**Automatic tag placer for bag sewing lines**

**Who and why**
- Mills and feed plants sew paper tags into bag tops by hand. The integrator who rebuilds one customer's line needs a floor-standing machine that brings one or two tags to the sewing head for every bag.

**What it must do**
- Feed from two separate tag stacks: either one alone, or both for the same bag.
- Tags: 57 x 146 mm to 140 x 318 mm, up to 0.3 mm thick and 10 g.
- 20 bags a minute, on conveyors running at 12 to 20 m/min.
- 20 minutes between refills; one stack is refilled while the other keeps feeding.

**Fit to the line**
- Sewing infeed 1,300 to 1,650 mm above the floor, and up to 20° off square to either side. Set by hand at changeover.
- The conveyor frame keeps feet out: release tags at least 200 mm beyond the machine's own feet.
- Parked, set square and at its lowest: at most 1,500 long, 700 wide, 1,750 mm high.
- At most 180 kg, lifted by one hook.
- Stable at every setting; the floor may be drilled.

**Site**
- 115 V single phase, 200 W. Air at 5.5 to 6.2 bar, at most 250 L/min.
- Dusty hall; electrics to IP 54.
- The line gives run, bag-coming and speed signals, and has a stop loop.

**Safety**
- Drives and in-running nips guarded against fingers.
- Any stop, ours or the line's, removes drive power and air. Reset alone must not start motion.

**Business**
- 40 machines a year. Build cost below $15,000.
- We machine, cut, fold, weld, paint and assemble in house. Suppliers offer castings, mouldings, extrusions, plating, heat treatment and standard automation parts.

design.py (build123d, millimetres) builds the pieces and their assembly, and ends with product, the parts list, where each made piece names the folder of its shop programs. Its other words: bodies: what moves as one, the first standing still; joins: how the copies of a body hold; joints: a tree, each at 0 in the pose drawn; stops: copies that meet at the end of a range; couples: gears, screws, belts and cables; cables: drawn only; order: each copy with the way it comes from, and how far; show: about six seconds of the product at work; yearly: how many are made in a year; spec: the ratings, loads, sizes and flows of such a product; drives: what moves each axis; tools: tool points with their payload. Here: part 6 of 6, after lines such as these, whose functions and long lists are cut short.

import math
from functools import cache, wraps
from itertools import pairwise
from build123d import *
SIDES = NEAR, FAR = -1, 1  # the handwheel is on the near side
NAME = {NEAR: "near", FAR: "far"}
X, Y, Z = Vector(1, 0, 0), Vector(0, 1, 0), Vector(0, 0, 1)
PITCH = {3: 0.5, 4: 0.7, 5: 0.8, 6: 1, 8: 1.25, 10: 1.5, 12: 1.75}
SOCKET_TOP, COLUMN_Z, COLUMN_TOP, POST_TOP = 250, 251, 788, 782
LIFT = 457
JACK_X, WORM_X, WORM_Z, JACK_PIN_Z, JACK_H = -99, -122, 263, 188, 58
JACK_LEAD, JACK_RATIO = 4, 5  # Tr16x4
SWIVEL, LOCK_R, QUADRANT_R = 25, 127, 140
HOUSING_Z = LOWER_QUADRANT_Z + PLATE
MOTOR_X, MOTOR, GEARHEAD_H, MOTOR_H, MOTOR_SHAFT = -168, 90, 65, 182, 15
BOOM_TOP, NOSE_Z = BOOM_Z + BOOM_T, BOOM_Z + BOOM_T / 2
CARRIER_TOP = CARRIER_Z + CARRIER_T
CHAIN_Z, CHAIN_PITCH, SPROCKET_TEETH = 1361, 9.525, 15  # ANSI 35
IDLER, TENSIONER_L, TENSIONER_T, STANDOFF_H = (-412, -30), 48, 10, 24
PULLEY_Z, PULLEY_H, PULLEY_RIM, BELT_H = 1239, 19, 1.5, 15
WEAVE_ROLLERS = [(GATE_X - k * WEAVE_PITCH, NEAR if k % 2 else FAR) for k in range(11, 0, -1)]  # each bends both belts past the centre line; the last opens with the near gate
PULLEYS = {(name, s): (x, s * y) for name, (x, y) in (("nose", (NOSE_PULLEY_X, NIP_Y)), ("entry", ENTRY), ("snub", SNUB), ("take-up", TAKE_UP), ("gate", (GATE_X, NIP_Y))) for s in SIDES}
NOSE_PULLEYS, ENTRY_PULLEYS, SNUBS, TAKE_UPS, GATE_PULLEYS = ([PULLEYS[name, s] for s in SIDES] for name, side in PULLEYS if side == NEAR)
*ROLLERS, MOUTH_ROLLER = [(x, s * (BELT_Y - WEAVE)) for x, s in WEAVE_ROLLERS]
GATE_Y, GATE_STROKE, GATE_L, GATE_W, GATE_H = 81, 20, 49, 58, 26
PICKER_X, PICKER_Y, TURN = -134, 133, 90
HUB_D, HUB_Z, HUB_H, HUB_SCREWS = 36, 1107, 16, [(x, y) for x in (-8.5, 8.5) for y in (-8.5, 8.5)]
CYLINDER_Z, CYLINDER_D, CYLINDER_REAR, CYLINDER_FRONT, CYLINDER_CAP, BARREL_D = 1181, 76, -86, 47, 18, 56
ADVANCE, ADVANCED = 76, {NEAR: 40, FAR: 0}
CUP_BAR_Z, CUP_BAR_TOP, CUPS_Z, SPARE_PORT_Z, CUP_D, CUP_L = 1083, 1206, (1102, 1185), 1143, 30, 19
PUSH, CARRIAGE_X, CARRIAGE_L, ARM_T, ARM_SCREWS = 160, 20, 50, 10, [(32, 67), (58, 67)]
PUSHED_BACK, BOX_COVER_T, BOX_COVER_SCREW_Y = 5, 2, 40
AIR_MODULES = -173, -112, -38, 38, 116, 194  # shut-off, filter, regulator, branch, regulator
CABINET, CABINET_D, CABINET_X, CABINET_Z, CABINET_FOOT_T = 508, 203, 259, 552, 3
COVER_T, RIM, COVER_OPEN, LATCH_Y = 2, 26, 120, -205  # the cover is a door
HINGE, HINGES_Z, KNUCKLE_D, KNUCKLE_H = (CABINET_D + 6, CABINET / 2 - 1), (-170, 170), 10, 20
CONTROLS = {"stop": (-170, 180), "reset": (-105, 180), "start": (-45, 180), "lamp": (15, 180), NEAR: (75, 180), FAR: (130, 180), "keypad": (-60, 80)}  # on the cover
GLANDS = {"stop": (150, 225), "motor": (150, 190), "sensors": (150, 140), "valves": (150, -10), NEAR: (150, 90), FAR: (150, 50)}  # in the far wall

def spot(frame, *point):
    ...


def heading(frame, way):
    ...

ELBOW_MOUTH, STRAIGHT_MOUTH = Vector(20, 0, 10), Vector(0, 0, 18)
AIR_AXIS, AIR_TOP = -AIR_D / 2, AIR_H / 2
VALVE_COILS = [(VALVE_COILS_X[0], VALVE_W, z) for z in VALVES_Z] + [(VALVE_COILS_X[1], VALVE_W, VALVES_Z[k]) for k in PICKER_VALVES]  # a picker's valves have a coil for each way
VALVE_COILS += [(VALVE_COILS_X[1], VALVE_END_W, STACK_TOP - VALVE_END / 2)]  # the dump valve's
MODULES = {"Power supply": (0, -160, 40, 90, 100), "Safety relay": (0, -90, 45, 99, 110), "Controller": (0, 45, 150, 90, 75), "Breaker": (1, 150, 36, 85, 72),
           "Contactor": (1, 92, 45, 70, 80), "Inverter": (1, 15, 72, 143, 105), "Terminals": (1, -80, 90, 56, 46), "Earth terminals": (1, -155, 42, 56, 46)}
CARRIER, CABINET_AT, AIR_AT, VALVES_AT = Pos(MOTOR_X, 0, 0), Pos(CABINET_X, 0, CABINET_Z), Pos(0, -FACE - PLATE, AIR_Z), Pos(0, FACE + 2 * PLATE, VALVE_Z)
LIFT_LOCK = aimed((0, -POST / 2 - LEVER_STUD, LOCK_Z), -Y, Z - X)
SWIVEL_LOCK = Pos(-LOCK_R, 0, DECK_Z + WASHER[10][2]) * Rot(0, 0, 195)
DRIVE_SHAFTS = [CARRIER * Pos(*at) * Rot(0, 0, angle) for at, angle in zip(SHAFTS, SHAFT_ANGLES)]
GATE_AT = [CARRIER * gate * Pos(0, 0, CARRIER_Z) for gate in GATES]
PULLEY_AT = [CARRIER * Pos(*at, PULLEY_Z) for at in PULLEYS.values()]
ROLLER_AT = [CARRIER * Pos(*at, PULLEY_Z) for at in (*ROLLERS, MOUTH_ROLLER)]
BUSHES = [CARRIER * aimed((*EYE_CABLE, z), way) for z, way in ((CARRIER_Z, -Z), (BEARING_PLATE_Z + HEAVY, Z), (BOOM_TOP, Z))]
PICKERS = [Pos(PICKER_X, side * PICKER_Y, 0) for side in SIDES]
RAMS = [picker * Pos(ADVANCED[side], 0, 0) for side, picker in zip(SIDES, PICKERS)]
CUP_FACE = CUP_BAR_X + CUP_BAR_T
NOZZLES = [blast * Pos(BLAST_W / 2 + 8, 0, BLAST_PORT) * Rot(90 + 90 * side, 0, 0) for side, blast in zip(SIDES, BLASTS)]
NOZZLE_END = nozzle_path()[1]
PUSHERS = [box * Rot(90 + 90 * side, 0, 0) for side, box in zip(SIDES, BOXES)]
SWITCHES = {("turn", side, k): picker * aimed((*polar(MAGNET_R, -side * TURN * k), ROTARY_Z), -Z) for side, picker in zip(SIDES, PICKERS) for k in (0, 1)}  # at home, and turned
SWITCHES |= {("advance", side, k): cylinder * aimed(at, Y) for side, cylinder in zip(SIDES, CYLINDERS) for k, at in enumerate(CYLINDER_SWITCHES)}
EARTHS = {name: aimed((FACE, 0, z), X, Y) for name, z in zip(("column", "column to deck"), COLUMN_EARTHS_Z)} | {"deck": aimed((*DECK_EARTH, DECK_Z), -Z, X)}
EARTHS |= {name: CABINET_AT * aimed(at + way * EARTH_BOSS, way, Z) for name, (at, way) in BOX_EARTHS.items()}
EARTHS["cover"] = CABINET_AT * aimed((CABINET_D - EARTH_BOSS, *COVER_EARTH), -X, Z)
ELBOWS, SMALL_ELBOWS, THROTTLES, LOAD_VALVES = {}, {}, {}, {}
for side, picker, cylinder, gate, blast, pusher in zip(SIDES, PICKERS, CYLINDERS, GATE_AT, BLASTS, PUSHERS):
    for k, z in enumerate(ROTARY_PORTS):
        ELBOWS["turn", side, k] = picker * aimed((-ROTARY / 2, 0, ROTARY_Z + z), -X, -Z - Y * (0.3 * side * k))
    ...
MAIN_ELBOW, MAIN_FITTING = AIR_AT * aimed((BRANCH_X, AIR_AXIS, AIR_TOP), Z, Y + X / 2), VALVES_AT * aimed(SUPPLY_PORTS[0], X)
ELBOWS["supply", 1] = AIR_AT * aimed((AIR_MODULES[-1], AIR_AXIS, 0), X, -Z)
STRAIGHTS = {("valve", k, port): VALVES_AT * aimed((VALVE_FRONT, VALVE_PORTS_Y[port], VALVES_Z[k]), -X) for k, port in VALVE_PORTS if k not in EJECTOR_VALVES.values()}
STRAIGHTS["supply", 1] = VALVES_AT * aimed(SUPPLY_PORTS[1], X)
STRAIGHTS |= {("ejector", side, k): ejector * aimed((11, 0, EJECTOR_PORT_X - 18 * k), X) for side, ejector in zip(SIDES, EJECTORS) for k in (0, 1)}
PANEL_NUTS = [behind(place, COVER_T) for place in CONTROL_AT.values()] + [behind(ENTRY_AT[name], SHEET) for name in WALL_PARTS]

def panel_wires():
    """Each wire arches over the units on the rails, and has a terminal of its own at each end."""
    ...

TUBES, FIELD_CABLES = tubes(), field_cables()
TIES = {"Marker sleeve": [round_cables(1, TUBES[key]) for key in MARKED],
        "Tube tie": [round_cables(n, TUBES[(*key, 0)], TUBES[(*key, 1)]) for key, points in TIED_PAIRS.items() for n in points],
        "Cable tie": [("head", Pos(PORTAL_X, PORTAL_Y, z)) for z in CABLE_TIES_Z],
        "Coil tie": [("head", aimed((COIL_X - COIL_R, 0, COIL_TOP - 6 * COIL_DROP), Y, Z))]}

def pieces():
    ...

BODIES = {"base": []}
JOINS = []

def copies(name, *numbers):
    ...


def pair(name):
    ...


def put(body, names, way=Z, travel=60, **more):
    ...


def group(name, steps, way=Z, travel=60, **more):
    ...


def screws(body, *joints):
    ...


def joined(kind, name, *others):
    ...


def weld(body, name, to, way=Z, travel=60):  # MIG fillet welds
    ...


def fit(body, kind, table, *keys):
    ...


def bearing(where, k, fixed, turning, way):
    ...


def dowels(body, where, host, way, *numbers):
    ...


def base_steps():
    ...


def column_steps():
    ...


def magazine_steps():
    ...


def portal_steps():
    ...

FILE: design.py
def picker_steps(k, side):
    turn, ram = NAME[side] + " picker", NAME[side] + " cups"
    steps = put(["head"] * 3 + [turn], [f"{name}-{k}" for name in ("Turn actuator", "Turn foot", "Turn cap", "Turn shaft")])
    steps += fit("head", "Position switch", SWITCHES, ("turn", side, 0), ("turn", side, 1)) + put("head", f"Picker plate-{k}", X) + screws("head", ("rotary", side))
    steps += fit("head", "Elbow", ELBOWS, ("turn", side, 0), ("turn", side, 1))
    steps += put(turn, f"Picker hub-{k}") + screws(turn, ("hub set", side)) + dowels(turn, "Hub", f"Picker hub-{k}", Z, 2 * k - 1, 2 * k)
    steps += put(turn, f"Cradle base-{k}") + screws(turn, ("hub", side))
    cylinder = put([turn] + [ram] * 4, [f"{name}-{k}" for name in ("Advance cylinder", "Advance piston", "Tool plate")] + copies("Guide rod", 2 * k - 1, 2 * k))
    cylinder += fit(turn, "Position switch", SWITCHES, ("advance", side, 0), ("advance", side, 1)) + fit(turn, "Elbow", ELBOWS, ("advance", side, 0), ("advance", side, 1))
    steps += group(NAME[side] + " cylinder", cylinder) + put(turn, f"Cradle end-{2 * k - 1}", -X) + put(turn, f"Cradle end-{2 * k}", -side * Y, 100) + screws(turn, ("cradle", side))
    steps += put(ram, f"Cup spacer-{k}", X) + put(ram, f"Cup bar-{k}", X) + screws(ram, ("cup bar", side)) + put(ram, copies("Suction cup", 2 * k - 1, 2 * k), X, 20) + put(ram, f"Vacuum fitting-{k}", -Z, 20)
    return group(NAME[side] + " picker", steps, -X, 250) + screws("head", ("picker", side))


PULLEY_BODIES = [f"{NAME[side]} {name} pulley" for name, side in PULLEYS]
ROLLER_BODIES = [f"roller {k + 1}" for k in range(len(ROLLER_AT))]
BELTS = "Near belt-1", "Far belt-1"
SHAFT_BODIES = [NAME[side] + " shaft" for side in SIDES]


def pulley_steps(k, fixed, sleeve):
    body = PULLEY_BODIES[k - 1]
    steps = put(body, f"End pulley-{k}") + bearing("Pulley", 2 * k - 1, body, fixed, -Z) + bearing("Pulley", 2 * k, body, fixed, Z) + put(fixed, sleeve, Z, 30)
    joined("press", f"End pulley-{k}", *copies("Pulley outer ring", 2 * k - 1, 2 * k))
    joined("glue", sleeve, *copies("Pulley inner ring", 2 * k - 1, 2 * k))
    return group(body, steps, -Z)


def roller_steps(k, fixed, sleeve):
    body = ROLLER_BODIES[k - 1]
    return group(body, put(fixed, sleeve) + put(body, f"Backing roller-{k}", -Z, 30), -Z)


def bush(k, host):
    return put("head", joined("press", f"Cable bush-{k}", host), heading(BUSHES[k - 1], Z), 15)


def carrier_steps():
    steps, upper = put("head", "Carrier plate-1") + bush(1, "Carrier plate-1"), put("head", "Bearing plate-1") + bush(2, "Bearing plate-1")
    for k, (side, shaft) in enumerate(zip(SIDES, SHAFT_BODIES), 1):
        steps += bearing("Shaft", 2 * k - 1, "head", shaft, Z) + put(shaft, f"Drive shaft-{k}", -Z, 100) + put(shaft, f"Gear-{k}", Z, 90) + screws(shaft, ("gear", side))
        steps += put(shaft, f"Drive pulley-{k}", -Z) + screws(shaft, ("pulley", side))
        upper += bearing("Shaft", 2 * k, "head", shaft, -Z)
        joined("press", f"Shaft outer ring-{2 * k - 1}", "Carrier plate-1")
        joined("press", f"Shaft outer ring-{2 * k}", "Bearing plate-1")
        joined("press", f"Drive shaft-{k}", f"Shaft inner ring-{2 * k - 1}")
        joined("glue", f"Drive shaft-{k}", f"Shaft inner ring-{2 * k}")
    fixed = len(PULLEYS) - len(GATE_PULLEYS)
    for k, side in enumerate(SIDES, 1):
        slide, holder = NAME[side] + " gate", "Long holder-1" if side == NEAR else "Gate holder-1"
        gate = put(["head", slide], [f"Gate cylinder-{k}", f"Gate slide-{k}"]) + fit("head", "Small elbow", SMALL_ELBOWS, ("gate", side)) + put(slide, holder, -side * Y) + screws(slide, ("holder", side))
        gate += pulley_steps(fixed + k, slide, f"Gate sleeve-{k}") + (roller_steps(len(ROLLER_AT), slide, "Gate sleeve-3") if side == NEAR else [])
        gate += screws(slide, ("gate roller", side))
        steps += group(slide, gate, -Z) + screws("head", ("gate", side))
    for k in range(1, fixed + 1):
        steps += pulley_steps(k, "head", f"Pulley sleeve-{k}")
    for k in range(1, len(ROLLERS) + 1):
        steps += roller_steps(k, "head", f"Roller sleeve-{k}")
    # With the gates open, each belt goes on together with its drive and nose pulley, is woven between the rollers, and is stretched by its take-up
    steps += screws("head", "rollers", "take-ups") + put("head", "Near belt-1", in_place="wound") + put("head", "Far belt-1", in_place="wound")
    steps += put("head", copies("Hanger", 1, 2, 3, 4)) + screws("head", "hangers")  # the nip guards cover these screws
    for k, side in enumerate(SIDES, 1):
        steps += put("head", copies("Guard post", *range(4 * k - 3, 4 * k + 1)), -Z) + put("head", f"Nip guard-{k}", -Z) + screws("head", ("nip guard", side))
    steps += put("head", "Guard block-1") + screws("head", "guard block")
    steps += put("head", pair("Lower spacer")) + group("bearing plate", upper) + put("head", pair("Upper spacer")) + put("far shaft", "Shaft sprocket-1") + screws("far shaft", "shaft sprocket")
    arm = put("head", "Tensioner arm-1") + put("head", "Tensioner standoff-1") + screws("head", "standoff") + put(["idler", "head"], ["Idler sprocket-1", "Idler ring-1"]) + screws("head", "idler")
    return steps + screws("head", "tensioner stud") + group("tensioner", arm) + screws("head", "tensioner")


def boom_steps():
    steps = put("head", "Boom plate-1") + weld("head", "Boom flange-1", ["Boom plate-1"], X)
    for k, side in enumerate(SIDES, 1):
        steps += weld("head", f"Boom web-{k}", ["Boom plate-1", "Boom flange-1"], side * Y)
    steps += bush(3, "Boom plate-1")
    steps += put(["head", "head", "motor"], ["Gearmotor-1", "Terminal box-1", "Motor shaft-1"], Z, 180) + screws("head", "motor") + put("motor", "Motor sprocket-1", -Z) + screws("motor", "motor sprocket")
    steps += group("carrier", carrier_steps(), -Z, 100) + screws("head", "carrier") + put("head", "Chain-1", in_place="wound")
    steps += put("head", "Window-1", -Y) + screws("head", ("window", NEAR)) + put("head", "Window-2", Y) + put("head", "Chain guard-1", X, 200) + screws("head", "chain guard")
    for k, side in enumerate(SIDES, 1):
        steps += put("head", f"Divider wing-{k}", side * Y) + screws("head", ("wing", side))
    eye = put("head", "Near guard-1") + put("head", "Sensor bracket-1", -Z) + screws("head", "bracket") + put("head", "Photo eye-1", Y) + put("head", "Eye nut-1", -Y) + put("head", "Eye plug-1", -Z, 20)
    far = put("head", "Far guard-1") + put("head", "Tag eye-1", -Y, 40) + screws("head", "tag eye")
    steps += group("near guard", eye, -Y, 90) + screws("head", ("guard", NEAR)) + group("far guard", far, Y, 90) + screws("head", ("guard", FAR))
    steps += put("head", "Nose guard-1", -X, 100) + screws("head", "nose")
    return group("boom", steps, -X, 300, path=[(-12, 0, 0), (0, 0, 20), (-300, 0, 0)]) + screws("head", "boom")


def service_steps():
    air = ["Air set-1", "Filter bowl-1", "Shut-off slide-1", "Filter cap-1", joined("glue", "Filter plate-1", "Air set-1"), *pair("Gauge plate"), *pair("Regulator knob"), *pair("Gauge case"), *(joined("press", f"Gauge dial-{k}", f"Gauge case-{k}") for k in (1, 2))]
    air = put("column", air) + put("column", "Inlet bush-1", -X, 30) + put("column", "Quick plug-1", -X, 30) + put("column", "Main elbow-1", Z, 15) + fit("column", "Elbow", ELBOWS, ("supply", 1))
    valves = put("column", ["Valve stack-1", *copies("Valve coil", *range(1, len(VALVE_COILS) + 1))]) + put("column", "Valve plate-1", -Y) + screws("column", "valves")
    for k in (1, 2):
        valves += put("column", [f"Ejector-{k}", f"Silencer-{k}"], -X, 30)
    valves += fit("column", "Straight fitting", STRAIGHTS, *STRAIGHTS) + put("column", "Main fitting-1", X, 15)
    yoke = put("column", "Cabinet yoke-1") + weld("column", "Cabinet arm-1", ["Cabinet yoke-1"], -X) + weld("column", "Cabinet arm-2", ["Cabinet yoke-1"], -X) + screws("column", "yoke studs")
    stay = put("column", "Cabinet bar-1") + weld("column", "Cabinet stay-1", ["Cabinet bar-1"], -X) + screws("column", "bar studs")
    steps = group("yoke", yoke, X, 120) + screws("column", "arms") + group("stay", stay, Y, 120) + screws("column", "stay")
    steps += group("air set", air, -Y, 100) + screws("column", "air set") + group("valves", valves, Y, 100) + screws("column", "valve plate")
    panel = put("column", "Back panel-1") + put("column", pair("Rail"), X) + screws("column", "rails")
    for name, (rail, y, *_) in sorted(MODULES.items(), key=lambda item: item[1][1]):
        panel += put("column", joined("clamp", name + "-1", f"Rail-{rail + 1}"), Y, 300 - y)
    glands, nuts = range(1, len(GLANDS) + 1), copies("Panel nut", *range(1, len(PANEL_NUTS) + 1))
    box = put("column", "Enclosure-1") + fit("column", "Earth stud", EARTHS, "back")
    box += [step | {"path": [(0, -40, 0), (140, 0, 0)]} for step in fit("column", "Earth stud", EARTHS, "wall")] + group("panel", panel, X, 220) + screws("column", "panel")
    box += put("column", ["Line socket-1", "Main switch-1", "Mains inlet-1", *copies("Cable gland", *glands)], Y)
    box += put("column", nuts[len(CONTROLS) :] + copies("Gland nut", *glands), -Y, path=[(0, -50, 0), (0, 0, -12), (120, 0, 0)])
    cover = put(["cover", "cover latch"], ["Enclosure cover-1", "Cover latch-1"])
    cover += put("cover", ["Stop button-1", "Reset button-1", "Start button-1", "Alarm lamp-1", "Keypad-1", *pair("Vacuum switch")], X) + put("cover", nuts[: len(CONTROLS)], -X)
    cover += fit("cover", "Earth stud", EARTHS, "cover")
    return steps + group("cabinet", box, X, 100) + screws("column", "cabinet") + group("cover", cover, X, path=[(0, 0, KNUCKLE_H), (0, 14, 0), (80, 0, 0)])


def tie_steps():
    joined("tie", "Portal post-2", *copies("Cable tie", 1, 2, 3))
    return [step for name, ties in TIES.items() for k, (body, _) in enumerate(ties, 1) for step in put(body, f"{name}-{k}", in_place="tied")]


def order():
    return base_steps() + column_steps() + magazine_steps() + portal_steps() + picker_steps(1, NEAR) + picker_steps(2, FAR) + boom_steps() + service_steps() + tie_steps()


# Motion
WHEEL_TURN = 360 * JACK_RATIO / JACK_LEAD  # degrees of the handwheel to one millimetre of lift
MOTOR_SPEED = 680  # degrees a second at 60 Hz


def hinge(name, on, moves, at, axis=Z, **more):
    return {"name": name, "type": "hinge", "on": on, "moves": moves, "at": tuple(at), "axis": tuple(axis), **more}


def slide(name, on, moves, at, axis, span, **more):
    return hinge(name, on, moves, at, axis, range=span, **more) | {"type": "slide"}


def joints():
    """The controller turns a picker only with its cups at home and the other picker facing its magazine, and advances the cups only toward the magazine."""
    lever = {"type": "screw", "pitch": PITCH[10]}
    # The jack holds the height by the thread of its screw in the wheel, which locks itself, not by the worm
    out = [slide("lift", "base", "column", (0, 0, POST_TOP), Z, [0, LIFT], after={"lift lock": 90}, holds_by=["Jack wheel-1", "Jack worm-1"]),
           hinge("handwheel", "column", "handwheel", (WORM_X, 0, WORM_Z), -Y, range=[0, LIFT * WHEEL_TURN], after={"lift lock": 90}, holds_by=["Jack wheel-1", "Jack worm-1"]),
           hinge("jack wheel", "column", "jack wheel", (JACK_X, 0, WORM_Z)),
           hinge("lift lock", "column", "lift lock", LIFT_LOCK.position, -Y, range=[0, 90]) | lever,
           hinge("swivel", "column", "head", (0, 0, HOUSING_Z), range=[-SWIVEL, SWIVEL], after={"swivel lock": 45}, holds_by=["Washer M10-1", "Upper quadrant-1"]),
           hinge("swivel lock", "column", "swivel lock", SWIVEL_LOCK.position, range=[0, 45]) | lever,
           hinge("cover", "column", "cover", spot(CABINET_AT, *HINGE, HINGES_Z[1]), range=[0, COVER_OPEN], after={"cover latch": 90}, holds_by="hand"),
           hinge("cover latch", "cover", "cover latch", spot(CABINET_AT, CABINET_D, LATCH_Y, 0), X, holds_by="hand"),
           hinge("carrier", "head", "motor", (MOTOR_X, 0, BOOM_TOP)),
           hinge("idler", "head", "idler", spot(CARRIER, *IDLER, CHAIN_Z))]
    for k, side in enumerate(SIDES):
        name, home = NAME[side], -ADVANCED[side]
        out += [hinge(name + " turn", "head", name + " picker", spot(PICKERS[k], 0, 0, HUB_Z), Z * -side, range=[0, TURN], after={name + " advance": home}),
                slide(name + " advance", name + " picker", name + " cups", spot(PICKERS[k], 0, 0, CYLINDER_Z), X, [home, home + ADVANCE]),
                slide(name + " gate", "head", name + " gate", spot(GATE_AT[k], 0, 0, -GATE_H / 2), Y * -side, [-GATE_STROKE, 0]),
                slide(name + " pusher", "head", name + " pusher", spot(PUSHERS[k], CARRIAGE_X, 22, 0), X, [-PUSHED_BACK, PUSH - PUSHED_BACK]),
                hinge(SHAFT_BODIES[k], "head", SHAFT_BODIES[k], spot(DRIVE_SHAFTS[k], 0, 0, CARRIER_TOP))]
    carriers = [NAME[side] + " gate" if name == "gate" else "head" for name, side in PULLEYS] + ["head"] * len(ROLLERS) + ["near gate"]
    return out + [hinge(body, on, body, spot(place, 0, 0, PULLEY_H / 2)) for body, on, place in zip(PULLEY_BODIES + ROLLER_BODIES, carriers, PULLEY_AT + ROLLER_AT)]


def couples():
    out = [{"follows": "jack wheel", "drive": "handwheel", "ratio": 1 / JACK_RATIO, "between": ["Jack wheel-1", "Jack worm-1"], "unit": True},
           {"follows": "lift", "drive": "jack wheel", "ratio": JACK_LEAD / 360, "between": ["Jack screw-1", "Jack wheel-1"], "unit": True},
           {"follows": "far shaft", "drive": "carrier", "between": ["Shaft sprocket-1", "Motor sprocket-1"], "belt": "Chain-1"},
           {"follows": "idler", "drive": "carrier", "between": ["Idler sprocket-1", "Motor sprocket-1"], "belt": "Chain-1"},
           {"follows": "near shaft", "drive": "far shaft", "ratio": -1, "between": ["Gear-1", "Gear-2"]}]
    wheels = [(body, f"End pulley-{k + 1}", side == FAR, name == "snub") for k, (body, (name, side)) in enumerate(zip(PULLEY_BODIES, PULLEYS))]
    wheels += [(body, f"Backing roller-{k + 1}", side == FAR, False) for k, (body, (_, side)) in enumerate(zip(ROLLER_BODIES, WEAVE_ROLLERS))]
    return out + [{"follows": body, "drive": SHAFT_BODIES[k], "between": [copy, f"Drive pulley-{k + 1}"], "belt": BELTS[k], "crossed": back} for body, copy, k, back in wheels]


def drives():
    """Air drives are rated at the pressure that reaches them, less their seals' friction, the advance on its weaker return stroke; the peak is 12% more."""
    out = [{"joint": "carrier", "by": ["Gearmotor-1", "Motor shaft-1"], "rated": 4.4, "peak": 6, "speed": MOTOR_SPEED}]
    for k, side in enumerate(SIDES, 1):
        for axis, fixed, moving, rated, speed in (("turn", "Turn actuator", "Turn shaft", 6.5, 250), ("advance", "Advance cylinder", "Advance piston", 115, 250),
                                                 ("gate", "Gate cylinder", "Gate slide", 50, 200), ("pusher", "Pusher cylinder", "Pusher carriage", 60, 100)):
            out.append({"joint": f"{NAME[side]} {axis}", "by": [f"{fixed}-{k}", f"{moving}-{k}"], "rated": rated, "peak": round(1.12 * rated, 1), "speed": speed})
    return out


def both(axis, value):
    return {f"{NAME[side]} {axis}": value - {"advance": ADVANCED[side], "gate": GATE_STROKE}.get(axis, 0) for side in SIDES}


CYCLE = [(0.6, both("pusher", 80) | both("advance", 0) | both("gate", 0)),  # with the load valves off, a hand draws the pushers back
         (0.8, both("pusher", 0) | both("advance", ADVANCE)),
         (0.4, both("advance", 0)),
         (0.4, {"far turn": TURN}),
         (0.2, both("gate", GATE_STROKE)),
         (0.4, {"far turn": 0}),
         (0.2, both("gate", 0)),
         (0.4, {"near turn": TURN}),
         (0.2, both("gate", GATE_STROKE)),
         (0.6, {"near turn": 0, "lift lock": 90, "swivel lock": 45})]
SHOW = [{"move": move | {"carrier": round(-MOTOR_SPEED * sum(t for t, _ in CYCLE[: k + 1]))}, "seconds": seconds} for k, (seconds, move) in enumerate(CYCLE)]
SHOW += [{"move": {"handwheel": 240 * WHEEL_TURN, "swivel": 20}, "seconds": 1.8}]


ORDER = order()
product = {
    "name": "Dual tag placer robot for bag sewing lines",
    "yearly": 40,
    "pieces": pieces(),
    "bodies": BODIES,
    "joins": JOINS,
    "joints": joints(),
    "couples": couples(),
    "stops": [{"joint": "lift", "at": 0, "between": ["Jack housing-1", "Jack screw-1"]}, {"joint": "lift", "at": LIFT, "between": ["Jack wheel-1", "Jack screw-1"]},
              *({"joint": "swivel", "at": side * SWIVEL, "between": ["Upper quadrant-1", "Clamp lever-2"]} for side in SIDES)],
    "drives": drives(),  # air shuts a gate and its spring opens it; air drives a pusher forward only
    "tools": [{"on": f"Suction cup-{2 * k + 2}", "at": tuple(spot(ram, CUP_FACE + CUP_L, 0, CUPS_Z[1])), "payload_kg": 0.01} for k, ram in enumerate(RAMS)],

    # 115 V, 6 A: inlet, main switch, breaker, then the power supply (0.7 A) and, through both poles of the contactor, the inverter (2 A, 3 A at the motor's peak).
    # 230 V, three phases from the inverter: the motor (0.4 A, 0.6 A peak; yellow cable, 4 x 1 mm2, with its earth). From 35 to 74 Hz the belts run at 0.18 to 0.38 m/s; a ramp of 0.2 s stops them in 40 mm.
    # Earth: from the inlet to a terminal of its own; from the other earth terminals the power supply, the inverter, the cover and the box; from the box the column, and from a second stud there the deck.
    # 24 V, 2.5 A from the power supply, by the two bridged groups of terminals: controller with keypad and sensors (0.8 A) and safety relay (0.1 A).
    # The safety relay's contacts feed the contactor's coil and the controller's outputs; a further contact tells the controller of a stop.
    # Outputs, 0.5 A each: by the multipole cable the thirteen coils of the nine valves and the dump valve's coil (75 mA each, one output each); the inverter's run and speed; the alarm lamp; the line's alarm.
    # Inputs: eight position switches (both ends of each turn and advance), the bag eye and the tag eye, three cores each, by the sensor box and its trunk cable; two vacuum switches; start;
    # the inverter's fault; and from the line's socket run, bag coming and conveyor speed. The keypad sets near, far or both magazines, the belts' speed and the delay.
    # The gates shut when a turn is reported, the set delay after the line's bag signal. With two tags the pickers take turns: the near one swings once the far one is back and the belts have taken its tag, so tags never meet.
    # The tag eye confirms each hand-over or raises the alarm, and the belts hold the first tag at the nose until the bag eye sees its bag.
    # The emergency stops on cover and crossbeam, the ordinary stop button and the sewing line's stop loop lie in series in both channels of the safety relay: the contactor drops out, every valve centres or shuts, and the dump valve vents the manifold.
    # A stop cancels the cycle and clears all outputs. The reset button only closes the relay again, once the contactor's mirror contact is back; the air stays off and the pickers stay limp.
    # Only start opens the dump valve; while the air rises softly, the controller draws the cups home and then turns the pickers back. No axis has a brake.
    # Air from the first regulator, 5.5 bar: valves 2 and 3 the ejectors, 4 and 5 advance (130 N on a finger behind the tool plate, 146 N at 6.2 bar), 6 and 7 turn, 8 both gates;
    # by a sandwich regulator 9 both pushers (3.5 bar, 33 N at the stack; each by its load valve and its throttle, which sets 100 mm/s).
    # Air from the second regulator, 2 bar: valve 1 both jets. With the jets throttled, 25 cycles a minute take about 200 L/min.
    "cables": [*TUBES.values(), *FIELD_CABLES.values(), *panel_wires()],
    "order": ORDER,
    "show": SHOW,
    "spec": {"size": [1356, 603, 1582], "grams": 140000, "volts": 115, "watts": 200, "ip": 54,
             "flows": [{"of": "air", "bar": 5.5, "in": tuple(spot(AIR_AT, AIR_MODULES[0] - 54, AIR_AXIS, 0)), "out": tuple(spot(MAIN_ELBOW, *(ELBOW_MOUTH - X * 2))), "bore": 4},
                       *({"of": "air", "bar": 2, "in": tuple(spot(SMALL_ELBOWS["blast", side], *(ELBOW_MOUTH - X * 2))), "out": tuple(spot(nozzle, *NOZZLE_END)), "bore": 2} for side, nozzle in zip(SIDES, NOZZLES))]},
}
